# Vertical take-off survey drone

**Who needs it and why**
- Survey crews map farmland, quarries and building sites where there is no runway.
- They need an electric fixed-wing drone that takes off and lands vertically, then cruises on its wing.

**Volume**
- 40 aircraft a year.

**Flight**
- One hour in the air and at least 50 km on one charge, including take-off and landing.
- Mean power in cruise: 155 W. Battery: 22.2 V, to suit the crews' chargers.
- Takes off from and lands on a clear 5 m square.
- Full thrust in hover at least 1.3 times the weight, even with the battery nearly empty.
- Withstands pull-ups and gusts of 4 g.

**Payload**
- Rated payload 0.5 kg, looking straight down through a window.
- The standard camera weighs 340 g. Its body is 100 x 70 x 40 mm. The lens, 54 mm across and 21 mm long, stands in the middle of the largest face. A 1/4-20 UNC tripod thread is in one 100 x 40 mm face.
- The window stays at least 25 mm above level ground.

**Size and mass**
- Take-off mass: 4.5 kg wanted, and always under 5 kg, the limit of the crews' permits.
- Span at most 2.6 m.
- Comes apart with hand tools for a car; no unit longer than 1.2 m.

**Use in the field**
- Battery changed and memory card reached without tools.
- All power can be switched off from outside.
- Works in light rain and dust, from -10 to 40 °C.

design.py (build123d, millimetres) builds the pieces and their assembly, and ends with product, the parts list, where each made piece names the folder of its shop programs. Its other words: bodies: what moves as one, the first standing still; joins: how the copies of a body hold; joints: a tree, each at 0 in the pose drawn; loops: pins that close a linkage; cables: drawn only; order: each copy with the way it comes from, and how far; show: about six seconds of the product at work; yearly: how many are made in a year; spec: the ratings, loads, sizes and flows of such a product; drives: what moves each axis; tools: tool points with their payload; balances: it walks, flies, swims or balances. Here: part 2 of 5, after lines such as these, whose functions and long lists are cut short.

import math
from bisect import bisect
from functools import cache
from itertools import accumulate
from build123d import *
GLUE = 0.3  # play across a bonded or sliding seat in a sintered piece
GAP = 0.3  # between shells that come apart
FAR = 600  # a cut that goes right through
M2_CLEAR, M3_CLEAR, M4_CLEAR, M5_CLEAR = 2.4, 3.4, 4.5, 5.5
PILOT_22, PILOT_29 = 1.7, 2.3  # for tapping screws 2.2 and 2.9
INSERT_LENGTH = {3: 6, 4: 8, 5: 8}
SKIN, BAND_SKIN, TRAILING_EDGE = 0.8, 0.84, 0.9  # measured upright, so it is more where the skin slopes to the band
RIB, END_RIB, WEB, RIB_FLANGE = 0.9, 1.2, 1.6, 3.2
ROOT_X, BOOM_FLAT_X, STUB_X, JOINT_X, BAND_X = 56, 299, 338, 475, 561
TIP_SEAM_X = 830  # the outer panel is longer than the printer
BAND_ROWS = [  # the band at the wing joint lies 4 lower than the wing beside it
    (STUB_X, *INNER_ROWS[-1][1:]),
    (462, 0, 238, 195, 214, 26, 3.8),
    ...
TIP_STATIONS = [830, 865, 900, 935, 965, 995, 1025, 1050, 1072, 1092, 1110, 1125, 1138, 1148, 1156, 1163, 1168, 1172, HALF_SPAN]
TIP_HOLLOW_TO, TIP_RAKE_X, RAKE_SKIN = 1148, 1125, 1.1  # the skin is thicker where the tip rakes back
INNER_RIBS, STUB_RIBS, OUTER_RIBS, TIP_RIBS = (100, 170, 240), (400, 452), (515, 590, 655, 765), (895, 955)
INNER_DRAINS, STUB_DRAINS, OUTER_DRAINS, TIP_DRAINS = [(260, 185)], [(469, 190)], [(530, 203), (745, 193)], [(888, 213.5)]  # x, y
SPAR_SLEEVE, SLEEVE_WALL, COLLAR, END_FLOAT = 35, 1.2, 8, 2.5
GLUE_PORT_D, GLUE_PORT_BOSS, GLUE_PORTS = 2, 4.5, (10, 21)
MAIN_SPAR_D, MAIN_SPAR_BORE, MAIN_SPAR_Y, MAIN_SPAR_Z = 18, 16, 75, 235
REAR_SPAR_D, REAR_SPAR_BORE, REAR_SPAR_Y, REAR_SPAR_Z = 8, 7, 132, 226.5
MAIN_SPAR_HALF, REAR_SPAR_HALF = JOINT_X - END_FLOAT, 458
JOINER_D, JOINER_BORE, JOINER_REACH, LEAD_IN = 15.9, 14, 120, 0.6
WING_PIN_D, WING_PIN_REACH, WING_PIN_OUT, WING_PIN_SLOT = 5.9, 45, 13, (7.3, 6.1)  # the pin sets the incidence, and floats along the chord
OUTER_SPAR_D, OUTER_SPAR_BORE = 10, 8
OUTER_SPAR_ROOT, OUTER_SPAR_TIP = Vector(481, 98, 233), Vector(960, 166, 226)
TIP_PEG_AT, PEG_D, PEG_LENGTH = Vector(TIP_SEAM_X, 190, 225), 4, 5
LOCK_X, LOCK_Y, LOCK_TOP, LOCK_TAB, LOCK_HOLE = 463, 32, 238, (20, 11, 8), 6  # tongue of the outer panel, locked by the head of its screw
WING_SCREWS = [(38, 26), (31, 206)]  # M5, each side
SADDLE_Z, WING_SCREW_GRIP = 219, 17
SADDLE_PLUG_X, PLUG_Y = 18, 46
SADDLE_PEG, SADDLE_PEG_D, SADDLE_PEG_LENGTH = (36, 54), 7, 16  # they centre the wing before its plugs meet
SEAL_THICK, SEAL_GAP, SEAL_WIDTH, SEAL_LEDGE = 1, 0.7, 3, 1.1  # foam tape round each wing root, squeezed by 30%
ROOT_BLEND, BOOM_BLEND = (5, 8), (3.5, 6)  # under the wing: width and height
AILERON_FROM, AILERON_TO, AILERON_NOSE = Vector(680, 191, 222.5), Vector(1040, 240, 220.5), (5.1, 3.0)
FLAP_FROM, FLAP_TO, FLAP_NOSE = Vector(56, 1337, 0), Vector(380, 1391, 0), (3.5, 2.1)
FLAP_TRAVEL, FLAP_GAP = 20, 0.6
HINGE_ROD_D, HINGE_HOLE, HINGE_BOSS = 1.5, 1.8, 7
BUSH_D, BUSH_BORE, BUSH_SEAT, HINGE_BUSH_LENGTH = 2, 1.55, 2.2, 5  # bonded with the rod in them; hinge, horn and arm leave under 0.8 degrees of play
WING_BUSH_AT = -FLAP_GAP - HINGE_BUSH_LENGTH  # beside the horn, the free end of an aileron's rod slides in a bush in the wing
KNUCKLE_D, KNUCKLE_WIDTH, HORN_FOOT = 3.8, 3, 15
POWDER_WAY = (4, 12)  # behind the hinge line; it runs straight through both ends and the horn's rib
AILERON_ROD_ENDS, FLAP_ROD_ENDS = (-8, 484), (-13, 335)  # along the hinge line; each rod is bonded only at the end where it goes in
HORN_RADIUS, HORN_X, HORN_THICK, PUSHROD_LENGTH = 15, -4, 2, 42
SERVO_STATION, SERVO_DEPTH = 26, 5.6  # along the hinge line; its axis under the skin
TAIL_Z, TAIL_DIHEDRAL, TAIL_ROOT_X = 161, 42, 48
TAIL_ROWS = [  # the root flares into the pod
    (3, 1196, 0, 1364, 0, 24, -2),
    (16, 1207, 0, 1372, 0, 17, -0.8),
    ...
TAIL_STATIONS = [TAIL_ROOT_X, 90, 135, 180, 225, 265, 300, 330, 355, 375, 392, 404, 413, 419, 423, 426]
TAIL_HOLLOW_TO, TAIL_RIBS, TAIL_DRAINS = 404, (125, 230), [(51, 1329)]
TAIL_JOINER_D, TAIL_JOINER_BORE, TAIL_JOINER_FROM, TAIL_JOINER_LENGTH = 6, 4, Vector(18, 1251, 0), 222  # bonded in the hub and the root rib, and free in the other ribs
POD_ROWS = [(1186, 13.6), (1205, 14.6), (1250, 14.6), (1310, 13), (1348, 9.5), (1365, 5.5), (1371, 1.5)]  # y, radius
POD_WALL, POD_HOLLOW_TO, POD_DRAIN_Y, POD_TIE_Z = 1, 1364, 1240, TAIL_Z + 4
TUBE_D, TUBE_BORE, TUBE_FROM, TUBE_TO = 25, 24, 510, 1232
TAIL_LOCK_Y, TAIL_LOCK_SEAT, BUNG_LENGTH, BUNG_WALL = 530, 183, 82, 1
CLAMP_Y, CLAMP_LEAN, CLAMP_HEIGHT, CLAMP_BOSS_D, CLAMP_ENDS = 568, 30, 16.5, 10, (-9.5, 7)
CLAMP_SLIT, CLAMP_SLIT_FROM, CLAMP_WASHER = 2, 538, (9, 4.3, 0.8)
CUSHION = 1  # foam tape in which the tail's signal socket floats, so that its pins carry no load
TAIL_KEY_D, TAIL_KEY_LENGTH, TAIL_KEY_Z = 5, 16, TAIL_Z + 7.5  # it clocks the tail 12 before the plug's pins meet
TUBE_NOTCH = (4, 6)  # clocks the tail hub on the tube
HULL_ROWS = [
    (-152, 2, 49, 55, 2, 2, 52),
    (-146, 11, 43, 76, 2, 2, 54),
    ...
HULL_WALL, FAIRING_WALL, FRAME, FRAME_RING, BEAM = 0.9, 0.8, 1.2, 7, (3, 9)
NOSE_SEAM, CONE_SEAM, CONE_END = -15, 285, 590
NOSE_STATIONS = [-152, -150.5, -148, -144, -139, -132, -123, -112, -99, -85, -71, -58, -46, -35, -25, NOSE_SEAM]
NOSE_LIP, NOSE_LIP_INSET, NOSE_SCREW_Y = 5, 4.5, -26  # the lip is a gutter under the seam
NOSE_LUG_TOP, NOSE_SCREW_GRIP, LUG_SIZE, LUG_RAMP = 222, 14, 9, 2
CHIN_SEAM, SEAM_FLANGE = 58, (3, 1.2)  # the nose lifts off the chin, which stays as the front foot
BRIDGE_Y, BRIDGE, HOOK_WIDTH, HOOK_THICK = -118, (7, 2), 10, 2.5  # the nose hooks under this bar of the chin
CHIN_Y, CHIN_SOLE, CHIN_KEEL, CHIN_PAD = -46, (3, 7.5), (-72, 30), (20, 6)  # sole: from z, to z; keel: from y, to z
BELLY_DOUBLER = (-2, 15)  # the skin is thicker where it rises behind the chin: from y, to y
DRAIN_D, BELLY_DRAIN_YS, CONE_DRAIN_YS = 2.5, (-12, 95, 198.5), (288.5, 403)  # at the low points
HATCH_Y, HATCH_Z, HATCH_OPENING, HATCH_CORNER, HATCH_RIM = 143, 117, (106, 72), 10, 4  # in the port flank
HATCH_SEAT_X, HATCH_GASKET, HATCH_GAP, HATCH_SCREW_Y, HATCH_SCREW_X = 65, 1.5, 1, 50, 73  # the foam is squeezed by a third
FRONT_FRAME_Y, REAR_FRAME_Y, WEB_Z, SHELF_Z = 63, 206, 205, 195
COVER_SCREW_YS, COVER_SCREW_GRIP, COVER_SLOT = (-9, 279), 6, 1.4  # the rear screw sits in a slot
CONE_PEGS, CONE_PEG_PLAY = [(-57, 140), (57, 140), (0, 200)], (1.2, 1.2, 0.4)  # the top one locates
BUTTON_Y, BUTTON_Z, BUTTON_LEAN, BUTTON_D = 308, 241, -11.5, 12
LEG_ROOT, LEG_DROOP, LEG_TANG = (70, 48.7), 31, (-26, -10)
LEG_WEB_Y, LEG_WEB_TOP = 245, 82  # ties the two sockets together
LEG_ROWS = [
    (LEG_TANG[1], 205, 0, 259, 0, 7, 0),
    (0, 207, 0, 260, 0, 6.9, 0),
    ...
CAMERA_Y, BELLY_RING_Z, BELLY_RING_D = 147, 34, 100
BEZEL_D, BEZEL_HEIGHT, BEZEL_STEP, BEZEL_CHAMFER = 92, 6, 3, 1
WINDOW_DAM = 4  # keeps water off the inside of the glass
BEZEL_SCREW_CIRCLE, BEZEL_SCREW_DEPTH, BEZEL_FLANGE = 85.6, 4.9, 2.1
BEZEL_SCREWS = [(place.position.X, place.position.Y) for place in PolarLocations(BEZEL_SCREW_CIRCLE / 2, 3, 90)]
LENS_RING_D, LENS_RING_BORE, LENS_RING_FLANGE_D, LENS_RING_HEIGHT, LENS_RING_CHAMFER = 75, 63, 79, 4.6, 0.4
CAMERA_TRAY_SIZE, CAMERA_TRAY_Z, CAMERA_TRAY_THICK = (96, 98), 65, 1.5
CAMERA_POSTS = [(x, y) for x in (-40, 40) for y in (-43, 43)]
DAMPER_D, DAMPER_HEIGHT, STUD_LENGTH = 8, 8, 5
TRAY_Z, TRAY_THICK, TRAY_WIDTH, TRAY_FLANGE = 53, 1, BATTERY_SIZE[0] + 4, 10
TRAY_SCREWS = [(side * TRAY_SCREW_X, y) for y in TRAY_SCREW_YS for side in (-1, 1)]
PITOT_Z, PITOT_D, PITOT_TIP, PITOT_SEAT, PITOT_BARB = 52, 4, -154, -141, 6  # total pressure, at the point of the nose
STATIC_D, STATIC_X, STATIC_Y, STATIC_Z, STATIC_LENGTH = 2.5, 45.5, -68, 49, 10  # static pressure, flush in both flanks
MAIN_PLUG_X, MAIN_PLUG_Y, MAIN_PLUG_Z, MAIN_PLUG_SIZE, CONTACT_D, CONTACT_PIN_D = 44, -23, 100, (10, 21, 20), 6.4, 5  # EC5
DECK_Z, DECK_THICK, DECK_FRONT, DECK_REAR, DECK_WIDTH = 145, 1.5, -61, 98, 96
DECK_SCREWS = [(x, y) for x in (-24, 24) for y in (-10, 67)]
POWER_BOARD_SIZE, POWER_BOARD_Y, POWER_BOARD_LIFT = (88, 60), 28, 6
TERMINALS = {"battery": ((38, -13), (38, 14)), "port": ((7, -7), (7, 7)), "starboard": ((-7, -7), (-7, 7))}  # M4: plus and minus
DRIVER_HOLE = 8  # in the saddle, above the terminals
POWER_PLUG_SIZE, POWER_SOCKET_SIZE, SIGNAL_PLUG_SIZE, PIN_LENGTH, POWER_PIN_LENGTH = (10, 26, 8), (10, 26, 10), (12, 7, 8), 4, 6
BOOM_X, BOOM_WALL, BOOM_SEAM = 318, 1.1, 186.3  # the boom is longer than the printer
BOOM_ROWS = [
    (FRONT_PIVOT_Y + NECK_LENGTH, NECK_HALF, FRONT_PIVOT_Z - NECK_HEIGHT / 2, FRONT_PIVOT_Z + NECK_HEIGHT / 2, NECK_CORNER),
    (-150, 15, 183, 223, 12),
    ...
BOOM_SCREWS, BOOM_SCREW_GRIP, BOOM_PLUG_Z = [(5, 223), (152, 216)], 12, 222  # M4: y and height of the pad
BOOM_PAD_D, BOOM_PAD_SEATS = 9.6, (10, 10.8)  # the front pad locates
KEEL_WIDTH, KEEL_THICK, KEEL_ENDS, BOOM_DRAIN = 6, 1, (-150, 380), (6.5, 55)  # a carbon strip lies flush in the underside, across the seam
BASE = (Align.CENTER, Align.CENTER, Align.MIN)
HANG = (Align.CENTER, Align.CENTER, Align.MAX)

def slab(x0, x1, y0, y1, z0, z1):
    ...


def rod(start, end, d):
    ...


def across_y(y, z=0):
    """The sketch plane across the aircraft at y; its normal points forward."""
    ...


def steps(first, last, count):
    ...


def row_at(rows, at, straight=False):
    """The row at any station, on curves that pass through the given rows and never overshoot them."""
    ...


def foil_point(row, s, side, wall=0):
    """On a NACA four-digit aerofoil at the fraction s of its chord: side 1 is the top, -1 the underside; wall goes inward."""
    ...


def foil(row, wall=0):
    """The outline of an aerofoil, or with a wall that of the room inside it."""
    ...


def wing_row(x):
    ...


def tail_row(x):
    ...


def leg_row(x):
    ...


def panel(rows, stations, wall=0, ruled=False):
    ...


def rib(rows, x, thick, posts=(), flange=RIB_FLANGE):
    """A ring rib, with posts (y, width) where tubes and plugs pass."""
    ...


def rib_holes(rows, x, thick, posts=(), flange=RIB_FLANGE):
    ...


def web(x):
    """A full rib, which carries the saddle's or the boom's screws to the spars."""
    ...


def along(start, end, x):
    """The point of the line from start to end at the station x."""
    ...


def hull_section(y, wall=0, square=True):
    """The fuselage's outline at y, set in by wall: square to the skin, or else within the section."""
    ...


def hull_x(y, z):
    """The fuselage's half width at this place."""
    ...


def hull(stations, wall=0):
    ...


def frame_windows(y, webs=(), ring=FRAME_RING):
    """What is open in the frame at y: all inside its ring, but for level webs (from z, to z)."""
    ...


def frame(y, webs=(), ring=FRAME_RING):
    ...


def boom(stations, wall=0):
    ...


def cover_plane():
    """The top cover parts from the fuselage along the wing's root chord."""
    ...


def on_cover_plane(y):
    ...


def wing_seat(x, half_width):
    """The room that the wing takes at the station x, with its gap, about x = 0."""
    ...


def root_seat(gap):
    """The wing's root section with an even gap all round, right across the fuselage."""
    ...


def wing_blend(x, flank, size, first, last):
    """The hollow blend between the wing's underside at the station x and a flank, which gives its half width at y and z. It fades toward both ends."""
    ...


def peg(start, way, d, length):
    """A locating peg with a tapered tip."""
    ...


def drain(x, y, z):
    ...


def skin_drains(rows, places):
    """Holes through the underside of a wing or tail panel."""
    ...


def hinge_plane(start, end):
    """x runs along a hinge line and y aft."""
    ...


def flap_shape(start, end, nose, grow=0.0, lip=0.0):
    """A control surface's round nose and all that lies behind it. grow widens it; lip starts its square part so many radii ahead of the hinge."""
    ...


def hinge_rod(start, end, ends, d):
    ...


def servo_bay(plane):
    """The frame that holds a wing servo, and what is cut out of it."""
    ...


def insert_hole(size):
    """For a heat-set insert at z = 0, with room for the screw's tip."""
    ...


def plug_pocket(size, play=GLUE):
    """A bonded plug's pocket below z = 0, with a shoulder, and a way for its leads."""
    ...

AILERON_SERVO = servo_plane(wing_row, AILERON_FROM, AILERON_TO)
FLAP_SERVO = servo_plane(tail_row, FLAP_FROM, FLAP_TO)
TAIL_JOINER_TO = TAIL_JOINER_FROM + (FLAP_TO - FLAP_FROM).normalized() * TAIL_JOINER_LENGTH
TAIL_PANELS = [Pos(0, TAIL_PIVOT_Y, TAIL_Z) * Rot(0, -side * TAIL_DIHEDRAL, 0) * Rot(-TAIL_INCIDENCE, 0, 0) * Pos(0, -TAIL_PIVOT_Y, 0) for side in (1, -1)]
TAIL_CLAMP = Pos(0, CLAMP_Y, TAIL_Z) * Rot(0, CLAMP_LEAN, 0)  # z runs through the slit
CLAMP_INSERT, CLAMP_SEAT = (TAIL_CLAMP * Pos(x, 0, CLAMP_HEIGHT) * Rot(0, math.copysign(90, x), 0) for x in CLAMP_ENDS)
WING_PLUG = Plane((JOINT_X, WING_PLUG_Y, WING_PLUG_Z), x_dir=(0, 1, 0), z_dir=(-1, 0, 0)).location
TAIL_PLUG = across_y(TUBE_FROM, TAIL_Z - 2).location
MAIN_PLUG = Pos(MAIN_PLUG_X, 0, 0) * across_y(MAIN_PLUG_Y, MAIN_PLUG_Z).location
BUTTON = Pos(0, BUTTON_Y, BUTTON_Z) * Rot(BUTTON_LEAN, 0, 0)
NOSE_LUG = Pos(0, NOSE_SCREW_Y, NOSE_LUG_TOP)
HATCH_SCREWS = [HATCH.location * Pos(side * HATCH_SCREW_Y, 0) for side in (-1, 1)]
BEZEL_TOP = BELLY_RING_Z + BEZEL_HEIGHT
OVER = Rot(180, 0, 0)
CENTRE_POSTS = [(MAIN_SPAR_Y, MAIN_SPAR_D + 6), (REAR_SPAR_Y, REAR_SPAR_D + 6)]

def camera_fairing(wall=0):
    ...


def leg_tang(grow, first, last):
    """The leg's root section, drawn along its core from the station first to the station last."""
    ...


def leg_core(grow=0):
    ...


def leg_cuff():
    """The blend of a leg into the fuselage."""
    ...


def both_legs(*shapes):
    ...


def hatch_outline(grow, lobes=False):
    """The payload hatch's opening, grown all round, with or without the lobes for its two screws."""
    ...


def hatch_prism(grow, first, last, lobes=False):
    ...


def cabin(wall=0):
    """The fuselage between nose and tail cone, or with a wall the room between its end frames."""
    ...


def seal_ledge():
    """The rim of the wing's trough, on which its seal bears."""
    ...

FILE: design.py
def make_fuselage():
    saddle_bosses = [(side * x, y, SADDLE_Z) for x, y in WING_SCREWS for side in (-1, 1)]
    saddle_plugs = [(side * SADDLE_PLUG_X, PLUG_Y, SADDLE_Z) for side in (-1, 1)]
    saddle_pegs = [(side * SADDLE_PEG[0], SADDLE_PEG[1], SADDLE_Z) for side in (-1, 1)]
    camera_posts = [(x, CAMERA_Y + y, CAMERA_TRAY_Z - DAMPER_HEIGHT) for x, y in CAMERA_POSTS]
    tray_screws = [(x, y, TRAY_Z) for x, y in TRAY_SCREWS[2:]]
    deck_web, root_blend = (DECK_Z - BEAM[1], DECK_Z), wing_blend(0, hull_x, ROOT_BLEND, 0.06, 0.94)
    with BuildPart() as room:
        add(cabin(HULL_WALL))
        add(camera_fairing(2.5))
        # Frames, saddle and the shelf for the satellite receiver
        add([frame(FRONT_FRAME_Y, [deck_web, (WEB_Z, FAR)]), frame(REAR_FRAME_Y, [(0, LEG_WEB_TOP), (SHELF_Z - 5, FAR)])], mode=Mode.SUBTRACT)
        add(slab(-100, 100, LEG_WEB_Y - WEB / 2, LEG_WEB_Y + WEB / 2, 0, LEG_WEB_TOP - 6), mode=Mode.SUBTRACT)
        add([rod((0, y - 2, z), (0, y + 2, z), 5) for y, z in ((REAR_FRAME_Y, 42), (LEG_WEB_Y, 51))])  # water passes here
        add(slab(-100, 100, WING_SCREWS[0][1] - 7, FRONT_FRAME_Y, SADDLE_Z - 1.5, SADDLE_Z), mode=Mode.SUBTRACT)
        add(slab(-16, 16, REAR_FRAME_Y, CONE_SEAM, SHELF_Z - FRAME, SHELF_Z), mode=Mode.SUBTRACT)
        with Locations(*((x, POWER_BOARD_Y + y, SADDLE_Z) for poles in TERMINALS.values() for x, y in poles if POWER_BOARD_Y + y > WING_SCREWS[0][1] - 10)):
            Cylinder(DRIVER_HOLE / 2, 4)
        with Locations(*saddle_bosses):
            Cylinder(6, 11, align=HANG, mode=Mode.SUBTRACT)
        with Locations(*saddle_pegs):
            Cylinder(SADDLE_PEG_D / 2 + 2, 5, align=HANG, mode=Mode.SUBTRACT)
        # Beams from skin to skin under the saddle and the deck, and two ribs from the skin to the battery inlet
        with Locations((0, WING_SCREWS[0][1] + 1, SADDLE_Z), (0, NOSE_SEAM + BEAM[0] / 2, DECK_Z), (0, FRONT_FRAME_Y, DECK_Z)):
            Box(FAR, *BEAM, align=HANG, mode=Mode.SUBTRACT)
        with Locations(*(MAIN_PLUG * Pos(MAIN_PLUG_SIZE[0] / 2 + 16, side * (MAIN_PLUG_SIZE[1] / 2 - 2)) for side in (-1, 1))):
            Box(30, WEB, MAIN_PLUG_SIZE[2], align=HANG, mode=Mode.SUBTRACT)
        with Locations(*saddle_plugs):
            Box(*(size + 2.6 for size in POWER_PLUG_SIZE), align=HANG, mode=Mode.SUBTRACT)
        # Bosses for deck, trays, window, legs, hatch and cover
        with Locations(*((x, y, DECK_Z) for x, y in DECK_SCREWS)):
            Box(7, 9, 9, align=HANG, mode=Mode.SUBTRACT)
        add([slab(x - 3.5, x + 3.5, NOSE_SEAM, y + 3.5, z - 8, z) for x, y, z in tray_screws], mode=Mode.SUBTRACT)
        with Locations(*camera_posts):
            Cylinder(4, 25, align=HANG, mode=Mode.SUBTRACT)
        with Locations((0, CAMERA_Y, BEZEL_TOP + BEZEL_FLANGE)):
            Cylinder(BEZEL_D / 2 + 3, 12, align=HANG, mode=Mode.SUBTRACT)
            Cylinder(LENS_RING_BORE / 2 + 1.5 + FRAME, WINDOW_DAM, align=BASE, mode=Mode.SUBTRACT)
        add(slab(-FAR, FAR, FRONT_FRAME_Y, CONE_SEAM, 0, BELLY_RING_Z + 1.2), mode=Mode.SUBTRACT)
        add(slab(-FAR, FAR, *BELLY_DOUBLER, 0, TRAY_Z - 8) - cabin(HULL_WALL + 0.4), mode=Mode.SUBTRACT)
        add(both_legs(leg_tang(1.5, LEG_TANG[0] - FRAME, 0), leg_core(1.8)), mode=Mode.SUBTRACT)
        add(hatch_prism(HATCH_RIM + GAP + HULL_WALL, -FRAME, 15), mode=Mode.SUBTRACT)
        with Locations(*HATCH_SCREWS):
            Cylinder(4, INSERT_LENGTH[3] + 2.5, align=HANG, mode=Mode.SUBTRACT)
        with Locations(*map(on_cover_plane, COVER_SCREW_YS)):
            Box(9, 12, 18, mode=Mode.SUBTRACT)
        # The wing's trough is open: the frames end under it
        add(slab(-100, 100, FRONT_FRAME_Y - 2, REAR_FRAME_Y + 2, SADDLE_Z, 232) & hull(steps(FRONT_FRAME_Y - 5, REAR_FRAME_Y + 5, 6), HULL_WALL + 1.5))
        add(seal_ledge(), mode=Mode.SUBTRACT)
    with BuildPart() as part:
        add(cabin())
        add([camera_fairing(), root_blend, mirror_x(root_blend), *both_legs(leg_cuff())])
        add(root_seat(SEAL_GAP), mode=Mode.SUBTRACT)
        split(bisect_by=cover_plane(), keep=Keep.BOTTOM)
        add(room.part, mode=Mode.SUBTRACT)
        add(frame_windows(NOSE_SEAM, [(TRAY_Z - 8, TRAY_Z), deck_web, (NOSE_LUG_TOP - 10, FAR), (0, CHIN_KEEL[1])]), mode=Mode.SUBTRACT)
        add(frame_windows(CONE_SEAM, [(SHELF_Z - 5, FAR), (CONE_PEGS[0][1] - 5, CONE_PEGS[0][1] + 5)]), mode=Mode.SUBTRACT)
        add([nose_lip(Keep.BOTTOM), nose_lug()])
        with Locations(MAIN_PLUG):  # collar for the battery inlet
            width, height, depth = MAIN_PLUG_SIZE
            Box(width + 3, height + 3, depth + 1.5, align=HANG)
            with Locations((width / 2 + 5, 0, MAIN_PLUG_Y - NOSE_SEAM)):
                Box(10, height + 3, FRAME, align=HANG)
            add(plug_pocket(MAIN_PLUG_SIZE), mode=Mode.SUBTRACT)
        with Locations((0, CAMERA_Y, BEZEL_TOP)):
            Cylinder(BEZEL_D / 2 + 0.2, 20, align=HANG, mode=Mode.SUBTRACT)
            Cylinder(LENS_RING_BORE / 2 + 1.5, 14, mode=Mode.SUBTRACT)
            with Locations(*BEZEL_SCREWS):
                Cylinder(2.6 / 2, 8, mode=Mode.SUBTRACT)
        add([hatch_prism(HATCH_RIM + GAP, 0, 15), hatch_prism(0, -3, 1, lobes=True)], mode=Mode.SUBTRACT)
        with Locations(*saddle_bosses):
            add(insert_hole(5), mode=Mode.SUBTRACT)
        with Locations(*saddle_pegs):
            CounterSinkHole(SADDLE_PEG_D / 2 + 0.2, SADDLE_PEG_D / 2 + 1, 6, 90)
        with Locations(*camera_posts, NOSE_LUG, *HATCH_SCREWS, *map(on_cover_plane, COVER_SCREW_YS)):
            add(insert_hole(3), mode=Mode.SUBTRACT)
        with Locations(*saddle_plugs):
            add(plug_pocket(POWER_PLUG_SIZE), mode=Mode.SUBTRACT)
        with Locations(*((x, y, DECK_Z) for x, y in DECK_SCREWS), *tray_screws):
            Cylinder(PILOT_29 / 2, 10, align=HANG, mode=Mode.SUBTRACT)
        add([rod((x, CONE_SEAM - 3, z), (x, CONE_SEAM + 1, z), PEG_D + play) for (x, z), play in zip(CONE_PEGS, CONE_PEG_PLAY)], mode=Mode.SUBTRACT)
        add(both_legs(leg_tang(GLUE / 2, LEG_TANG[0], 5), leg_core(GLUE / 2)), mode=Mode.SUBTRACT)
        add([drain(0, y, row_at(HULL_ROWS, y)[2] - 2) for y in BELLY_DRAIN_YS], mode=Mode.SUBTRACT)
    return part.part


def mirror_x(shape):
    return shape.mirror(Plane.YZ)


def nose_lip(keep):
    """The lip under the nose's rear edge: the top cover has its crown, the fuselage the rest."""
    with BuildPart() as part:
        extrude(Face(hull_section(NOSE_SEAM, NOSE_LIP_INSET, square=False), [hull_section(NOSE_SEAM, NOSE_LIP_INSET + FRAME, square=False)]), amount=NOSE_LIP, dir=(0, -1, 0))
        split(bisect_by=cover_plane(), keep=keep)
    return part.part


def nose_lug():
    """For the nose's screw. Its boss rides up the ramp."""
    front, top = NOSE_SCREW_Y - LUG_SIZE / 2 - LUG_RAMP, NOSE_LUG_TOP
    with BuildPart() as part:
        with BuildSketch(Plane.YZ):
            Polygon((front, top - LUG_RAMP), (front, top - LUG_SIZE), (NOSE_SEAM + FRAME, top - LUG_SIZE), (NOSE_SEAM + FRAME, top), (front + LUG_RAMP, top), align=None)
        extrude(amount=LUG_SIZE / 2, both=True)
    return part.part


def nose_room(wall):
    """The room in nose or chin, with a flange on each side of their seam."""
    (width, thick), stations = SEAM_FLANGE, [*NOSE_STATIONS[3:-1], NOSE_SEAM - FRAME]
    edge = [(hull_x(y, CHIN_SEAM) - width, y) for y in stations]
    with BuildPart() as flange:
        with BuildSketch(Plane.XY.offset(CHIN_SEAM)):
            Rectangle(FAR, FAR)
            Polygon(*edge, (edge[-1][0], 0), (-edge[-1][0], 0), *((-x, y) for x, y in edge[::-1]), align=None, mode=Mode.SUBTRACT)
        extrude(amount=thick, both=True)
    with BuildPart() as room:
        add(hull(stations, wall))
        add(flange.part, mode=Mode.SUBTRACT)
    return room.part


def make_nose():
    """The battery's hatch: it hooks under the chin's bar, slides aft over the fuselage's lip, and takes one thumb screw on top."""
    stem, under = BRIDGE_Y - 1, CHIN_SEAM - BRIDGE[1] - GAP
    with BuildPart() as room:
        add(nose_room(FAIRING_WALL))
        with Locations(NOSE_LUG):
            Cylinder(4.8, 25, align=BASE, mode=Mode.SUBTRACT)
        add(slab(-FAR, FAR, stem - HOOK_THICK, stem, CHIN_SEAM - 1, CHIN_SEAM + 6), mode=Mode.SUBTRACT)
    with BuildPart() as part:
        add(hull(NOSE_STATIONS))
        add(room.part, mode=Mode.SUBTRACT)
        add(frame_windows(NOSE_SEAM, ring=NOSE_LIP_INSET - GAP), mode=Mode.SUBTRACT)
        split(bisect_by=Plane.XY.offset(CHIN_SEAM), keep=Keep.TOP)
        with BuildSketch(Plane.YZ):  # the hook
            tip = BRIDGE_Y + BRIDGE[0] - 1
            Polygon((stem, CHIN_SEAM), (stem - HOOK_THICK, CHIN_SEAM), (stem - HOOK_THICK, under - HOOK_THICK), (tip, under - HOOK_THICK), (tip, under - 1.2), (tip - 2, under), (stem, under), align=None)
        extrude(amount=HOOK_WIDTH / 2, both=True)
        with Locations(NOSE_LUG):
            Cylinder(4.5, NOSE_SCREW_GRIP, align=BASE)
            Cylinder(M3_CLEAR / 2 + 0.2, 25, align=BASE, mode=Mode.SUBTRACT)
    return part.part


def make_chin():
    """The front foot. A frame and a keel lead its pad's load to the battery and the fuselage."""
    screws, statics = [(x, y, TRAY_Z) for x, y in TRAY_SCREWS[:2]], [(side * STATIC_X, side * (STATIC_X - STATIC_LENGTH)) for side in (-1, 1)]
    with BuildPart() as room:
        add(nose_room(HULL_WALL))
        add([slab(-FAR, FAR, -FAR, FAR, 0, CHIN_SOLE[1]), slab(-WEB / 2, WEB / 2, CHIN_KEEL[0], NOSE_SEAM - NOSE_LIP - 1, 0, CHIN_KEEL[1]),
             slab(-FAR, FAR, CHIN_Y - WEB / 2, CHIN_Y + WEB / 2, 0, TRAY_Z), slab(-FAR, FAR, BRIDGE_Y, BRIDGE_Y + BRIDGE[0], CHIN_SEAM - BRIDGE[1], CHIN_SEAM + 1),
             slab(-FAR, FAR, -FAR, PITOT_SEAT, 0, CHIN_SEAM + 1)], mode=Mode.SUBTRACT)
        with Locations(*screws):
            Cylinder(3.5, 30, align=HANG, mode=Mode.SUBTRACT)
        add([rod((outer * 1.2, STATIC_Y, STATIC_Z), (inner * 1.1, STATIC_Y, STATIC_Z), STATIC_D + 3) for outer, inner in statics], mode=Mode.SUBTRACT)
    with BuildPart() as part:
        add(hull(NOSE_STATIONS))
        add(room.part, mode=Mode.SUBTRACT)
        add(frame_windows(NOSE_SEAM, ring=NOSE_LIP_INSET - GLUE / 2), mode=Mode.SUBTRACT)
        add(slab(-FAR, FAR, -FAR, FAR, CHIN_SOLE[0], CHIN_SEAM), mode=Mode.INTERSECT)
        with Locations((0, CHIN_Y, CHIN_PAD[1])):
            Cylinder(CHIN_PAD[0] / 2 + GAP, CHIN_PAD[1], align=HANG, mode=Mode.SUBTRACT)
            with PolarLocations(CHIN_PAD[0] / 2 + 4, 4, 45):
                Cylinder(DRAIN_D / 2, 10, mode=Mode.SUBTRACT)
        with Locations(*screws):
            Cylinder(PILOT_29 / 2, 10, align=HANG, mode=Mode.SUBTRACT)
        add(rod((0, PITOT_TIP, PITOT_Z), (0, PITOT_SEAT, PITOT_Z), PITOT_D + GLUE), mode=Mode.SUBTRACT)
        add([rod((outer * 1.2, STATIC_Y, STATIC_Z), (inner, STATIC_Y, STATIC_Z), STATIC_D + GLUE) for outer, inner in statics], mode=Mode.SUBTRACT)
    return part.part


def make_payload_hatch():
    """Gives the camera's card to a hand, and lets the camera out"""
    with BuildPart() as hollow:
        add(hatch_prism(0, 0, 15, lobes=True))
        add(cabin(FAIRING_WALL), mode=Mode.INTERSECT)
    with BuildPart() as part:
        add(hatch_prism(HATCH_RIM, HATCH_GAP, 15))
        add(cabin(), mode=Mode.INTERSECT)
        add(hollow.part, mode=Mode.SUBTRACT)
        with Locations(*HATCH_SCREWS):
            with Locations((0, 0, HATCH_GAP + 1)):
                Cylinder(4, HATCH_SCREW_X - HATCH_SEAT_X - HATCH_GAP - 1, align=BASE)
            Cylinder(3, HATCH_GAP + 1, align=BASE)  # bears on the insert, and so limits the squeeze
            Cylinder(M3_CLEAR / 2 + 0.1, 15, align=BASE, mode=Mode.SUBTRACT)
    return part.part


def make_hatch_gasket():
    with BuildPart() as part:
        with BuildSketch():
            add(hatch_outline(HATCH_RIM - 0.3))
            add(hatch_outline(0.5), mode=Mode.SUBTRACT)
        extrude(amount=HATCH_GASKET)
    return part.part


@cache
def make_wing_seal_port():
    """Foam tape round the wing's root, which the fuselage and the cover squeeze"""
    with BuildPart() as part:
        add(root_seat(SEAL_THICK))
        add(root_seat(0), mode=Mode.SUBTRACT)
        add(cabin(0.2), mode=Mode.INTERSECT)
        add(cabin(SEAL_WIDTH), mode=Mode.SUBTRACT)
        split(bisect_by=Plane.YZ)
    return part.part


def make_wing_seal_starboard():
    return other_side(make_wing_seal_port())


def make_top_cover():
    screws = [on_cover_plane(y) for y in COVER_SCREW_YS]
    with BuildPart() as room:
        add(cabin(FAIRING_WALL))
        add(seal_ledge(), mode=Mode.SUBTRACT)
        with Locations(*screws):
            Box(9, 12, 60, mode=Mode.SUBTRACT)
    with BuildPart() as part:
        add(cabin())
        add(room.part, mode=Mode.SUBTRACT)
        split(bisect_by=cover_plane(), keep=Keep.TOP)
        add(root_seat(SEAL_GAP), mode=Mode.SUBTRACT)
        add(nose_lip(Keep.TOP))
        for d, floor in ((M3_CLEAR, -1), (6.4, COVER_SCREW_GRIP)):
            with BuildSketch(Plane(screws[0]).offset(floor)):
                Circle(d / 2)
            with BuildSketch(Plane(screws[1]).offset(floor)):
                SlotCenterToCenter(COVER_SLOT, d, rotation=90)
            extrude(amount=30, mode=Mode.SUBTRACT)
    return part.part


def clamp_slit(wall=0):
    """It ends in a round, so that no crack starts there."""
    with BuildPart() as part:
        with BuildSketch(TAIL_CLAMP):
            SlotCenterPoint((0, CONE_END - CLAMP_Y), (0, CLAMP_SLIT_FROM - CLAMP_Y), CLAMP_SLIT + 2 * wall)
        extrude(amount=40)
    return part.part


def tube_drain(first, last):
    """Water from the tail tube's floor passes through the bung and the socket's end, into the cone."""
    with BuildPart() as part:
        with BuildSketch(across_y(last, TAIL_Z - TUBE_BORE / 2 + 1.5)):
            SlotOverall(4, DRAIN_D, rotation=90)
        extrude(amount=last - first)
    return part.part


def make_tail_cone():
    with BuildPart() as room:
        add(hull(steps(CONE_SEAM + FRAME, CONE_END - 14, 10), FAIRING_WALL))
        # Socket for the tail tube, on a frame
        add([frame(400, ring=5), slab(-50, 50, TUBE_FROM - FRAME, TUBE_FROM, 100, 220)], mode=Mode.SUBTRACT)
        add(rod((0, TUBE_FROM, TAIL_Z), (0, CONE_END, TAIL_Z), TUBE_D + 2.6), mode=Mode.SUBTRACT)
        with Locations(TAIL_PLUG * OVER):
            Box(*(size + 2 * CUSHION + 2.4 for size in SIGNAL_PLUG_SIZE[:2]), SIGNAL_PLUG_SIZE[2] + 2.6, align=HANG, mode=Mode.SUBTRACT)
        add([clamp_slit(HULL_WALL), TAIL_CLAMP * slab(-20, 20, -CLAMP_BOSS_D / 2 - 1, CONE_END - CLAMP_Y, CLAMP_HEIGHT - CLAMP_BOSS_D / 2 - 1, 40)], mode=Mode.SUBTRACT)  # the clamp's cheeks
        add(rod((0, TUBE_FROM - 6, TAIL_KEY_Z), (0, TUBE_FROM, TAIL_KEY_Z), TAIL_KEY_D + 4), mode=Mode.SUBTRACT)
        with Locations((0, TAIL_LOCK_Y, TAIL_Z)):
            Cylinder(4.8, 40, align=BASE, mode=Mode.SUBTRACT)
        with Locations(BUTTON):
            Cylinder(BUTTON_D / 2 + 3, 6, mode=Mode.SUBTRACT)
        add([rod((0, TUBE_FROM - 3, TAIL_Z + z), (0, TUBE_FROM + 3, TAIL_Z + z), 7) for z in (-24, 23)])  # powder and water leave here
    with BuildPart() as part:
        add(hull(steps(CONE_SEAM, CONE_END, 10)))
        add(room.part, mode=Mode.SUBTRACT)
        add(frame_windows(CONE_SEAM, [(SHELF_Z, SHELF_Z + 10), (CONE_PEGS[0][1] - 5, CONE_PEGS[0][1] + 5)]), mode=Mode.SUBTRACT)
        add([rod((x, CONE_SEAM, z), (x, CONE_SEAM - 3, z), PEG_D) for x, z in CONE_PEGS])
        add(rod(CLAMP_INSERT.position, CLAMP_SEAT.position, CLAMP_BOSS_D))
        add([rod((0, TUBE_FROM, TAIL_Z), (0, CONE_END + 1, TAIL_Z), TUBE_D + GLUE), clamp_slit()], mode=Mode.SUBTRACT)
        with Locations(CLAMP_SEAT):
            Cylinder(CLAMP_WASHER[0] / 2 + 0.2, 15, align=BASE, mode=Mode.SUBTRACT)
            Cylinder(M4_CLEAR / 2, CLAMP_ENDS[1], align=HANG, mode=Mode.SUBTRACT)
        with Locations(CLAMP_INSERT):
            Cylinder(3.2, 15, align=BASE, mode=Mode.SUBTRACT)
            add(insert_hole(4), mode=Mode.SUBTRACT)
        add(tube_drain(TUBE_FROM - FRAME - 1, TUBE_FROM + 1), mode=Mode.SUBTRACT)
        with Locations(across_y(TUBE_FROM, TAIL_KEY_Z).location * OVER):
            CounterSinkHole((TAIL_KEY_D + GLUE) / 2, TAIL_KEY_D / 2 + 0.8, 7, 90)
        add([drain(0, y, row_at(HULL_ROWS, y)[2] - 4) for y in CONE_DRAIN_YS], mode=Mode.SUBTRACT)
        with Locations(TAIL_PLUG * OVER):
            add(plug_pocket(SIGNAL_PLUG_SIZE, 2 * CUSHION), mode=Mode.SUBTRACT)
        with Locations((0, TAIL_LOCK_Y, TAIL_LOCK_SEAT)):
            Cylinder(M3_CLEAR / 2, 14, align=HANG, mode=Mode.SUBTRACT)
            Cylinder(3.2, 20, align=BASE, mode=Mode.SUBTRACT)
        with Locations(BUTTON):
            Cylinder((BUTTON_D + GLUE) / 2, 10, mode=Mode.SUBTRACT)
            Cylinder(BUTTON_D / 2 + 1.3, 5, align=BASE, mode=Mode.SUBTRACT)
    return part.part


@cache
def make_landing_leg_port():
    with BuildPart() as part:
        add(leg_tang(0, *LEG_TANG))
        add(panel(leg_row, (LEG_TANG[1], 8, 26, 44, 60, 74, 85, 93, 99, 103, LEG_ROWS[-1][0])))
        add(leg_core(GLUE / 2), mode=Mode.SUBTRACT)
    return part.part


def other_side(shape):
    with BuildPart() as part:
        add(shape)
        mirror(about=Plane.YZ, mode=Mode.REPLACE)
    return part.part


def make_landing_leg_starboard():
    return other_side(make_landing_leg_port())


# ---------------------------------------------------------------- wing
def spar_holes(start, main_end, rear_end):
    return [rod((start, MAIN_SPAR_Y, MAIN_SPAR_Z), (main_end, MAIN_SPAR_Y, MAIN_SPAR_Z), MAIN_SPAR_D + GLUE),
            rod((start, REAR_SPAR_Y, REAR_SPAR_Z), (rear_end, REAR_SPAR_Y, REAR_SPAR_Z), REAR_SPAR_D + GLUE)]


def main_spar_at(x):
    return Vector(x, MAIN_SPAR_Y, MAIN_SPAR_Z)


def rear_spar_at(x):
    return Vector(x, REAR_SPAR_Y, REAR_SPAR_Z)


def outer_spar_at(x):
    return along(OUTER_SPAR_ROOT, OUTER_SPAR_TIP, x)


def tube_seat(axis, d, first, last):
    """A sleeve or collar round a tube, between two stations."""
    return rod(axis(first), axis(last), d + GLUE + 2 * SLEEVE_WALL)


def glue_ports(axis, first, d):
    """From the sleeve that begins at the station first, up through the skin."""
    return [rod(axis(first + x), axis(first + x) + Vector(0, 0, 30), d) for x in GLUE_PORTS]


def boom_hump(wall=0):
    """Where the boom rises through the wing's trailing edge."""
    row = wing_row(BOOM_X)
    front = foil_point(row, 0.5, 0)
    floor = Plane((0, row[3], row[4] + 0.6 * wall), x_dir=(1, 0, 0), z_dir=(0, front.Z - row[4], row[3] - front.Y))
    with BuildPart() as part:
        add(boom(steps(front.Y + 30 * wall, row[3] - GAP - wall, 7), wall))
        split(bisect_by=floor, keep=Keep.TOP)
    return Pos(BOOM_X, 0, 0) * part.part

@cache
def make_inner_wing_port():
    curved = steps(ROOT_X, BOOM_FLAT_X, 7)
    wing_screws = [(x, y, SADDLE_Z) for x, y in WING_SCREWS]
    boom_screws = [(BOOM_X, y, z) for y, z in BOOM_SCREWS]
    sockets = [(SADDLE_PLUG_X, PLUG_Y, SADDLE_Z), (BOOM_X, PLUG_Y, BOOM_PLUG_Z)]
    with BuildPart() as room:
        add([panel(wing_row, stations, SKIN) for stations in ((END_RIB, ROOT_X), curved, (BOOM_FLAT_X, STUB_X - END_RIB))])
        add(boom_hump(BOOM_WALL))
        add([rib(wing_row, x, RIB, CENTRE_POSTS) for x in INNER_RIBS], mode=Mode.SUBTRACT)
        for axis, d in ((main_spar_at, MAIN_SPAR_D), (rear_spar_at, REAR_SPAR_D)):
            add([tube_seat(axis, d, 0, SPAR_SLEEVE), *glue_ports(axis, 0, GLUE_PORT_BOSS)], mode=Mode.SUBTRACT)
        # Hard points for the saddle and the boom
        add([web(x) for x in (34.5, BOOM_X - 7.5, BOOM_X + 7.5)], mode=Mode.SUBTRACT)
        with Locations(*wing_screws):
            Cylinder(6.2, 40, align=BASE, mode=Mode.SUBTRACT)
        with Locations(*boom_screws):
            Box(15, 10, 40, align=BASE, mode=Mode.SUBTRACT)
        with Locations((*SADDLE_PEG, SADDLE_Z)):
            Cylinder(SADDLE_PEG_D / 2 + 1.5, 9, align=BASE, mode=Mode.SUBTRACT)
    with BuildPart() as part:
        add([panel(wing_row, stations) for stations in ((0, ROOT_X), curved, (BOOM_FLAT_X, STUB_X))])
        add(boom_hump())
        add(room.part, mode=Mode.SUBTRACT)
        add([rib_holes(wing_row, x, 2 * END_RIB, CENTRE_POSTS) for x in (0, STUB_X)], mode=Mode.SUBTRACT)
        with Locations(*wing_screws, *boom_screws):  # pads
            Cylinder(BOOM_PAD_D / 2, 7, align=BASE)
        add(peg((*SADDLE_PEG, SADDLE_Z + 5), (0, 0, -1), SADDLE_PEG_D, SADDLE_PEG_LENGTH + 5))
        with Locations(*(Pos(*place) * OVER for place in sockets)):  # the wired socket goes in leads first, and seats on a shoulder
            Box(POWER_SOCKET_SIZE[0] + 2.6, POWER_SOCKET_SIZE[1] + 2.6, POWER_SOCKET_SIZE[2] + 1.5, align=HANG)
            add(plug_pocket(POWER_SOCKET_SIZE), mode=Mode.SUBTRACT)
        for places, clear, head, grip in ((wing_screws, M5_CLEAR, 9.5, WING_SCREW_GRIP), (boom_screws, M4_CLEAR, 7.6, BOOM_SCREW_GRIP)):
            with Locations(*places):
                Cylinder(clear / 2, 40, align=BASE, mode=Mode.SUBTRACT)
                with Locations((0, 0, grip)):
                    Cylinder(head / 2, 40, align=BASE, mode=Mode.SUBTRACT)
        add(spar_holes(-1, STUB_X + 1, STUB_X + 1), mode=Mode.SUBTRACT)
        add([*glue_ports(main_spar_at, 0, GLUE_PORT_D), *glue_ports(rear_spar_at, 0, GLUE_PORT_D), *skin_drains(wing_row, INNER_DRAINS)], mode=Mode.SUBTRACT)
    return part.part


def make_inner_wing_starboard():
    return other_side(make_inner_wing_port())


def lock_tab(play=0):
    length, width, height = LOCK_TAB
    with BuildPart() as part:
        add(slab(JOINT_X - length - play, JOINT_X + 1, LOCK_Y - width / 2 - play, LOCK_Y + width / 2 + play, LOCK_TOP - height - play, LOCK_TOP + play))
        if not play:
            chamfer(part.faces().sort_by(Axis.X)[0].edges(), 1)
    return part.part


def joint_posts():
    """At the wing joint the rib is solid from the nose to behind the outer spar."""
    return [(OUTER_SPAR_ROOT.Y / 2, OUTER_SPAR_ROOT.Y + 18), CENTRE_POSTS[1]]


@cache
def make_wing_stub_port():
    steps_down = [row[0] for row in BAND_ROWS[1:3]]
    with BuildPart() as room:
        add(panel(wing_row, (STUB_X + END_RIB, *steps_down, JOINT_X - END_RIB), BAND_SKIN, ruled=True))
        add([rib(wing_row, x, RIB, CENTRE_POSTS) for x in STUB_RIBS], mode=Mode.SUBTRACT)
        add([tube_seat(main_spar_at, MAIN_SPAR_D, MAIN_SPAR_HALF - COLLAR, JOINT_X), tube_seat(rear_spar_at, REAR_SPAR_D, STUB_RIBS[-1] - COLLAR / 2, STUB_RIBS[-1] + COLLAR / 2)], mode=Mode.SUBTRACT)
        add(slab(STUB_RIBS[-1], JOINT_X, LOCK_Y - 7, LOCK_Y + 7, 200, 260), mode=Mode.SUBTRACT)
        add(slab(JOINT_X - WING_PIN_OUT + 3, JOINT_X, REAR_SPAR_Y - 5.5, REAR_SPAR_Y + 5.5, 200, 260), mode=Mode.SUBTRACT)
        with Locations(WING_PLUG * OVER):
            Box(*(size + 2.6 for size in SIGNAL_PLUG_SIZE), align=HANG, mode=Mode.SUBTRACT)
    with BuildPart() as part:
        add(panel(wing_row, (STUB_X, *steps_down, JOINT_X), ruled=True))
        add(room.part, mode=Mode.SUBTRACT)
        add([rib_holes(wing_row, STUB_X, 2 * END_RIB, CENTRE_POSTS), rib_holes(wing_row, JOINT_X, 2 * END_RIB, joint_posts())], mode=Mode.SUBTRACT)
        add([*spar_holes(STUB_X - 1, JOINT_X + 1, REAR_SPAR_HALF + END_FLOAT), *skin_drains(wing_row, STUB_DRAINS)], mode=Mode.SUBTRACT)
        with BuildSketch(Plane((JOINT_X, REAR_SPAR_Y, REAR_SPAR_Z), x_dir=(0, 1, 0), z_dir=(-1, 0, 0))):
            SlotOverall(*WING_PIN_SLOT)
        extrude(amount=WING_PIN_OUT, mode=Mode.SUBTRACT)
        add(lock_tab(GAP), mode=Mode.SUBTRACT)
        with Locations((LOCK_X, LOCK_Y, LOCK_TOP)):
            Cylinder(LOCK_HOLE / 2, 20, align=BASE, mode=Mode.SUBTRACT)
        with Locations(WING_PLUG * OVER):
            add(plug_pocket(SIGNAL_PLUG_SIZE), mode=Mode.SUBTRACT)
    return part.part


def make_wing_stub_starboard():
    return other_side(make_wing_stub_port())


def outer_posts(x):
    """Along the joiner one post reaches from it to the outer spar, and hands the bending over."""
    spar = outer_spar_at(x).Y
    front, rear = MAIN_SPAR_Y - CENTRE_POSTS[0][1] / 2 if x < JOINT_X + JOINER_REACH else spar - OUTER_SPAR_D / 2 - 3, spar + OUTER_SPAR_D / 2 + 3
    posts = [((front + rear) / 2, rear - front), *[CENTRE_POSTS[1]] * (x < JOINT_X + WING_PIN_REACH)]
    return posts + [(TIP_PEG_AT.Y, PEG_D + 6)] * (x == TIP_SEAM_X)


def cove(start, end, nose, wall=0):
    return flap_shape(start, end, nose, FLAP_GAP + wall, lip=0.65)


def hinge_bosses(start, end):
    """Solid ends for the hinge rod, on both sides of each end of a control surface."""
    length = (end - start).length
    return [hinge_plane(start, end).location * slab(at - HINGE_BOSS, at + HINGE_BOSS, -2.5, 2.5, -15, 15) for at in (0, length)]


def knuckle(start, end, nose):
    """Reaches from the cove to the middle of the hinge rod."""
    with BuildPart() as part:
        with BuildSketch(Plane.YZ.offset((end - start).length / 2)):
            Circle(KNUCKLE_D / 2)
            Rectangle(sum(nose) / 2 + FLAP_GAP + SKIN / 4, KNUCKLE_D, align=(Align.MAX, Align.CENTER))
        extrude(amount=KNUCKLE_WIDTH / 2, both=True)
    return hinge_plane(start, end).location * part.part


def knuckle_notch(start, end, wall=0):
    middle, half = (end - start).length / 2, KNUCKLE_WIDTH / 2 + FLAP_GAP + wall
    return hinge_plane(start, end).location * slab(middle - half, middle + half, -10, KNUCKLE_D / 2 + FLAP_GAP + wall, -15, 15)


def outer_spar_hole():
    way = (OUTER_SPAR_TIP - OUTER_SPAR_ROOT).normalized()
    return rod(OUTER_SPAR_ROOT, OUTER_SPAR_TIP + way * END_FLOAT, OUTER_SPAR_D + GLUE)


def tip_peg(d, length):
    way = (OUTER_SPAR_TIP - OUTER_SPAR_ROOT).normalized()
    return rod(TIP_PEG_AT + way, TIP_PEG_AT - way * length, d)


AILERON = (AILERON_FROM, AILERON_TO, AILERON_NOSE)
FLAP = (FLAP_FROM, FLAP_TO, FLAP_NOSE)


@cache
def make_outer_wing_port():
    band = BAND_ROWS[-2][0], BAND_X
    sections = [foil(wing_row(x), SKIN if x > BAND_X else BAND_SKIN) for x in steps(BAND_X, TIP_SEAM_X - END_RIB, 6)]
    bay, bay_cut = servo_bay(AILERON_SERVO)
    with BuildPart() as room:
        add([panel(wing_row, (JOINT_X + END_RIB, *band), BAND_SKIN, ruled=True), Solid.make_loft(sections)])
        add([cove(*AILERON, SKIN), hinge_bosses(*AILERON[:2])[0], bay], mode=Mode.SUBTRACT)
        add([rib(wing_row, x, WEB if x < JOINT_X + JOINER_REACH else RIB, outer_posts(x)) for x in OUTER_RIBS], mode=Mode.SUBTRACT)
        for axis, d in ((main_spar_at, JOINER_D), (outer_spar_at, OUTER_SPAR_D)):
            add([tube_seat(axis, d, JOINT_X - 1, OUTER_RIBS[0]), *glue_ports(axis, JOINT_X, GLUE_PORT_BOSS)], mode=Mode.SUBTRACT)
        add(tube_seat(main_spar_at, JOINER_D, OUTER_RIBS[1] - COLLAR / 2, OUTER_RIBS[1] + COLLAR / 2), mode=Mode.SUBTRACT)
        with Locations(WING_PLUG):
            Box(*(size + 2.6 for size in SIGNAL_PLUG_SIZE), align=HANG, mode=Mode.SUBTRACT)
    with BuildPart() as part:
        add([panel(wing_row, (JOINT_X, *band), ruled=True), panel(wing_row, steps(BAND_X, TIP_SEAM_X, 6))])
        add(cove(*AILERON), mode=Mode.SUBTRACT)
        add(room.part, mode=Mode.SUBTRACT)
        add(bay_cut, mode=Mode.SUBTRACT)
        add([rib_holes(wing_row, JOINT_X, 2 * END_RIB, joint_posts()), rib_holes(wing_row, TIP_SEAM_X, 2 * END_RIB, [*outer_posts(TIP_SEAM_X), (TIP_PEG_AT.Y + 40, 80)])], mode=Mode.SUBTRACT)
        add(lock_tab())
        with Locations((LOCK_X, LOCK_Y, LOCK_TOP)):
            Cylinder(2, 10, align=HANG, mode=Mode.SUBTRACT)
        add([rod((JOINT_X - 1, y, z), (JOINT_X + reach, y, z), d + GLUE)
             for y, z, d, reach in ((MAIN_SPAR_Y, MAIN_SPAR_Z, JOINER_D, JOINER_REACH), (REAR_SPAR_Y, REAR_SPAR_Z, WING_PIN_D, WING_PIN_REACH))], mode=Mode.SUBTRACT)
        add([outer_spar_hole(), tip_peg(PEG_D + 0.3, PEG_LENGTH + 1), hinge_rod(*AILERON[:2], (AILERON_ROD_ENDS[0] - END_FLOAT, AILERON_ROD_ENDS[1]), HINGE_HOLE)], mode=Mode.SUBTRACT)
        add(hinge_rod(*AILERON[:2], (WING_BUSH_AT, 0), BUSH_SEAT), mode=Mode.SUBTRACT)
        add([*glue_ports(main_spar_at, JOINT_X, GLUE_PORT_D), *glue_ports(outer_spar_at, JOINT_X, GLUE_PORT_D), *skin_drains(wing_row, OUTER_DRAINS)], mode=Mode.SUBTRACT)
        add(rod(outer_spar_at(JOINT_X - 1), outer_spar_at(OUTER_SPAR_ROOT.X + 1), OUTER_SPAR_BORE - 3), mode=Mode.SUBTRACT)  # lets powder and air out of the sleeve
        with Locations(WING_PLUG):
            add(plug_pocket(SIGNAL_PLUG_SIZE), mode=Mode.SUBTRACT)
    return part.part


def make_outer_wing_starboard():
    return other_side(make_outer_wing_port())


@cache
def make_wing_tip_port():
    with BuildPart() as room:
        add(Solid.make_loft([foil(wing_row(x), RAKE_SKIN if x > TIP_RAKE_X else SKIN) for x in (TIP_SEAM_X + END_RIB, *TIP_STATIONS[1:]) if x <= TIP_HOLLOW_TO]))
        add([cove(*AILERON, SKIN), hinge_bosses(*AILERON[:2])[1]], mode=Mode.SUBTRACT)
        add([rib(wing_row, x, RIB, outer_posts(x), 2.6) for x in TIP_RIBS], mode=Mode.SUBTRACT)
        add(tube_seat(outer_spar_at, OUTER_SPAR_D, TIP_RIBS[-1] - COLLAR / 2, TIP_RIBS[-1] + COLLAR / 2), mode=Mode.SUBTRACT)
    with BuildPart() as part:
        add(panel(wing_row, TIP_STATIONS))
        add(cove(*AILERON), mode=Mode.SUBTRACT)
        add(room.part, mode=Mode.SUBTRACT)
        add(rib_holes(wing_row, TIP_SEAM_X, 2 * END_RIB, [*outer_posts(TIP_SEAM_X), (TIP_PEG_AT.Y + 40, 80)]), mode=Mode.SUBTRACT)
        add([tip_peg(PEG_D, PEG_LENGTH), knuckle(*AILERON)])
        add([outer_spar_hole(), hinge_rod(*AILERON[:2], (0, AILERON_ROD_ENDS[1] + 20), HINGE_HOLE), *skin_drains(wing_row, TIP_DRAINS)], mode=Mode.SUBTRACT)
    return part.part


def make_wing_tip_starboard():
    return other_side(make_wing_tip_port())


def control_surface(rows, stations, hinge, servo):
    """A hollow aileron or flap with its horn; a lance clears its powder from end to end."""
    start, end, nose = hinge
    plane, length = hinge_plane(start, end), (end - start).length
    with BuildPart() as powder_way:
        add(panel(rows, stations, SKIN))
        add(plane.location * slab(-3, length + 3, *POWDER_WAY, -15, 15), mode=Mode.INTERSECT)
    with BuildPart() as room:
        add(panel(rows, stations, SKIN))
        add(flap_shape(*hinge, -SKIN), mode=Mode.INTERSECT)
        add([*hinge_bosses(start, end), knuckle_notch(start, end, END_RIB)], mode=Mode.SUBTRACT)
        add(plane.location * slab(SERVO_STATION + HORN_X - 0.5, SERVO_STATION + HORN_X + HORN_THICK + 0.5, -10, HORN_FOOT + 1, -15, 15), mode=Mode.SUBTRACT)  # rib under the horn
        add(powder_way.part)
    with BuildPart() as part:
        add(panel(rows, stations))
        add(flap_shape(*hinge), mode=Mode.INTERSECT)
        with BuildSketch(servo.location * Pos(HORN_X, PUSHROD_LENGTH, 0) * Plane.YZ.location):
            Polygon((0, 0), (HORN_FOOT, 0), (HORN_FOOT, 2), (2, HORN_RADIUS + 1.5), (-2.4, HORN_RADIUS - 0.7), (0, nose[0] + 1), align=None)
            with Locations((0, HORN_RADIUS)):
                Circle(2.6)
                Circle(BUSH_SEAT / 2, mode=Mode.SUBTRACT)
        extrude(amount=HORN_THICK)
        add(room.part, mode=Mode.SUBTRACT)
        add(knuckle_notch(start, end), mode=Mode.SUBTRACT)
        add(hinge_rod(start, end, (-1, length + 1), HINGE_HOLE), mode=Mode.SUBTRACT)
        add([hinge_rod(start, end, ends, BUSH_SEAT) for ends in ((-1, HINGE_BUSH_LENGTH), (length - HINGE_BUSH_LENGTH, length + 1))], mode=Mode.SUBTRACT)
    return part.part


@cache
def make_aileron_port():
    return control_surface(wing_row, steps(AILERON_FROM.X - 20, AILERON_TO.X + 10, 13), AILERON, AILERON_SERVO)


def make_aileron_starboard():
    return other_side(make_aileron_port())


# ---------------------------------------------------------------- tail
def tail_posts(x):
    return [(along(TAIL_JOINER_FROM, TAIL_JOINER_TO, x).Y, TAIL_JOINER_D + 5), (along(FLAP_FROM, FLAP_TO, x).Y, 9)]


@cache
def make_tail_panel_port():
    bay, bay_cut = servo_bay(FLAP_SERVO)
    way = (FLAP_TO - FLAP_FROM).normalized()
    with BuildPart() as room:
        add(panel(tail_row, [TAIL_ROOT_X + END_RIB, *(x for x in TAIL_STATIONS[1:] if x <= TAIL_HOLLOW_TO)], SKIN - 0.03))
        add([cove(*FLAP, SKIN), *hinge_bosses(*FLAP[:2]), bay], mode=Mode.SUBTRACT)
        add([rib(tail_row, x, RIB, tail_posts(x)[:1], 2.2) for x in TAIL_RIBS], mode=Mode.SUBTRACT)
    with BuildPart() as part:
        add(panel(tail_row, TAIL_STATIONS))
        add(cove(*FLAP), mode=Mode.SUBTRACT)
        add(room.part, mode=Mode.SUBTRACT)
        add(bay_cut, mode=Mode.SUBTRACT)
        add(rib_holes(tail_row, TAIL_ROOT_X, 2 * END_RIB, tail_posts(TAIL_ROOT_X), 2.2), mode=Mode.SUBTRACT)
        add(knuckle(*FLAP))
        add([rod(TAIL_JOINER_FROM, TAIL_JOINER_TO + way, TAIL_JOINER_D + GLUE), hinge_rod(*FLAP[:2], FLAP_ROD_ENDS, HINGE_HOLE), *skin_drains(tail_row, TAIL_DRAINS)], mode=Mode.SUBTRACT)
    return part.part


def make_tail_panel_starboard():
    return other_side(make_tail_panel_port())


@cache
def make_tail_flap_port():
    return control_surface(tail_row, steps(FLAP_FROM.X - 14, FLAP_TO.X + 6, 11), FLAP, FLAP_SERVO)


def make_tail_flap_starboard():
    return other_side(make_tail_flap_port())


def pod(first, last, wall=0):
    profile = [(row_at(POD_ROWS, y)[1] - wall, y) for y in (last - (last - first) * t**1.7 for t in steps(1, 0, 12))]
    with BuildPart() as part:
        with BuildSketch(Plane((0, 0, TAIL_Z), x_dir=(0, 0, -1), z_dir=(1, 0, 0))):
            with BuildLine():
                Spline(*profile)
                Polyline(profile[-1], (0, profile[-1][1]), (0, first), profile[0])
            make_face()
        revolve(axis=Axis((0, 0, TAIL_Z), (0, 1, 0)))
    return part.part


def tube_notch(grow, inner, outer):
    """In the underside of the tail tube's rear end, between these radii."""
    width, depth = TUBE_NOTCH
    return slab(-width / 2 - grow, width / 2 + grow, TUBE_TO - depth - grow, TUBE_TO + 1, TAIL_Z - outer, TAIL_Z - inner)


def make_tail_hub():
    both = lambda shape: [TAIL_PANELS[0] * shape, mirror_x(TAIL_PANELS[0] * shape)]
    with BuildPart() as stub_room:
        add(panel(tail_row, steps(9, TAIL_ROOT_X - END_RIB, 6), SKIN + 0.05))
        add(slab(TAIL_JOINER_FROM.X - 3, TAIL_JOINER_FROM.X + 6, TAIL_JOINER_FROM.Y - 5, TAIL_JOINER_FROM.Y + 6, -20, 20), mode=Mode.SUBTRACT)
        add(hinge_plane(*FLAP[:2]).location * slab(FLAP_ROD_ENDS[0] - 2, 0, -2, 2, -10, 10), mode=Mode.SUBTRACT)
    with BuildPart() as room:
        add([pod(TUBE_TO, POD_HOLLOW_TO, POD_WALL), *both(stub_room.part)])
        add(rod((0, POD_ROWS[0][0], TAIL_Z), (0, TUBE_TO + FRAME, TAIL_Z), TUBE_D + 4), mode=Mode.SUBTRACT)
        add(slab(-TAIL_JOINER_FROM.X, TAIL_JOINER_FROM.X, TAIL_JOINER_FROM.Y - WEB, TAIL_JOINER_FROM.Y + WEB, POD_TIE_Z, TAIL_Z + TAIL_JOINER_FROM.X), mode=Mode.SUBTRACT)  # ties the joiners' seats together
    with BuildPart() as part:
        add(pod(POD_ROWS[0][0], POD_ROWS[-1][0]))
        add(both(panel(tail_row, steps(TAIL_ROWS[0][0], TAIL_ROOT_X, 7))))
        add(room.part, mode=Mode.SUBTRACT)
        add([rod((0, TUBE_FROM, TAIL_Z), (0, TUBE_TO + past, TAIL_Z), d) for d, past in ((TUBE_D + GLUE, 0), (TUBE_BORE - 3, 3))], mode=Mode.SUBTRACT)
        add(tube_notch(-GLUE / 2, TUBE_BORE / 2 - 1, TUBE_D / 2 + 1))  # key
        add(both(rib_holes(tail_row, TAIL_ROOT_X, 2 * END_RIB, tail_posts(TAIL_ROOT_X), 2.2)), mode=Mode.SUBTRACT)
        add(both(rod(TAIL_JOINER_FROM, TAIL_JOINER_TO, TAIL_JOINER_D + GLUE)), mode=Mode.SUBTRACT)
        add(both(hinge_rod(*FLAP[:2], (FLAP_ROD_ENDS[0] - 1, 0), HINGE_HOLE)), mode=Mode.SUBTRACT)
        add(drain(0, POD_DRAIN_Y, TAIL_Z - TUBE_D / 2), mode=Mode.SUBTRACT)
    return part.part


def make_tail_bung():
    """Carries the tail's key, its plug and the insert for its lock screw, and backs the tube under the clamp"""
    radius = (TUBE_BORE - GLUE) / 2
    with BuildPart() as room:
        add(rod((0, TUBE_FROM + FRAME, TAIL_Z), (0, TUBE_FROM + BUNG_LENGTH, TAIL_Z), 2 * (radius - BUNG_WALL)))
        with Locations(TAIL_PLUG):
            Box(*(size + 2.6 for size in SIGNAL_PLUG_SIZE), align=HANG, mode=Mode.SUBTRACT)
        add(rod((0, TUBE_FROM, TAIL_KEY_Z), (0, TUBE_FROM + 6, TAIL_KEY_Z), TAIL_KEY_D + 3), mode=Mode.SUBTRACT)
        with Locations((0, TAIL_LOCK_Y, TAIL_Z + 3)):
            Cylinder(4, 12, align=BASE, mode=Mode.SUBTRACT)
    with BuildPart() as part:
        add(rod((0, TUBE_FROM, TAIL_Z), (0, TUBE_FROM + BUNG_LENGTH, TAIL_Z), 2 * radius))
        chamfer(part.edges().sort_by(Axis.Y)[-1], 0.4)
        add(peg((0, TUBE_FROM, TAIL_KEY_Z), (0, -1, 0), TAIL_KEY_D, TAIL_KEY_LENGTH))
        add(room.part, mode=Mode.SUBTRACT)
        with Locations(TAIL_PLUG):
            add(plug_pocket(SIGNAL_PLUG_SIZE), mode=Mode.SUBTRACT)
        with Locations((0, TAIL_LOCK_Y, TAIL_Z)):
            Cylinder(2, 15, align=BASE, mode=Mode.SUBTRACT)
        add(tube_drain(TUBE_FROM, TUBE_FROM + BUNG_LENGTH), mode=Mode.SUBTRACT)
    return part.part


# ---------------------------------------------------------------- booms
def spigot(plane, size, grow, length):
    width, height, corner = size
    with BuildPart() as part:
        with BuildSketch(plane):
            RectangleRounded(width + 2 * grow, height + 2 * grow, corner + grow)
        extrude(amount=length)
    return part.part


def under_wing():
    """The wing at the boom, and all above it."""
    _, y0, z0, y1, z1, *_ = wing_row(BOOM_X)
    with BuildPart() as part:
        add(Pos(0, 0, -GAP) * wing_seat(BOOM_X, 30))
        with BuildSketch(Plane.YZ):
            Polygon((y0, z0 + 1), (y1 - 6, z1 - 0.6), (y1 + 20, z1 - 3.2), (y1 + 20, FAR), (y0, FAR), align=None)
        extrude(amount=30, both=True)
    return part.part


def keel(width, outer, inner, past=0):
    """A band along the boom's underside, from outer to inner under its skin."""
    def line(depth):
        ys = steps(KEEL_ENDS[0] - past, KEEL_ENDS[1] + past, 40)
        return [(y, row_at(BOOM_ROWS, y)[2] + depth * math.hypot(1, row_at(BOOM_ROWS, y + 0.5)[2] - row_at(BOOM_ROWS, y - 0.5)[2])) for y in ys]

    with BuildPart() as part:
        with BuildSketch(Plane.YZ):
            with BuildLine():
                lower, upper = Spline(*line(outer)), Spline(*line(inner))
                for end in (0, 1):
                    Line(lower @ end, upper @ end)
            make_face()
        extrude(amount=width / 2, both=True)
    return part.part


def keel_groove():
    return keel(KEEL_WIDTH + GLUE, -2, KEEL_THICK + GLUE / 2, GAP)


def keel_rib():
    return keel(KEEL_WIDTH + GLUE + 2 * HULL_WALL, -2, KEEL_THICK + GLUE / 2 + HULL_WALL, GAP + HULL_WALL)
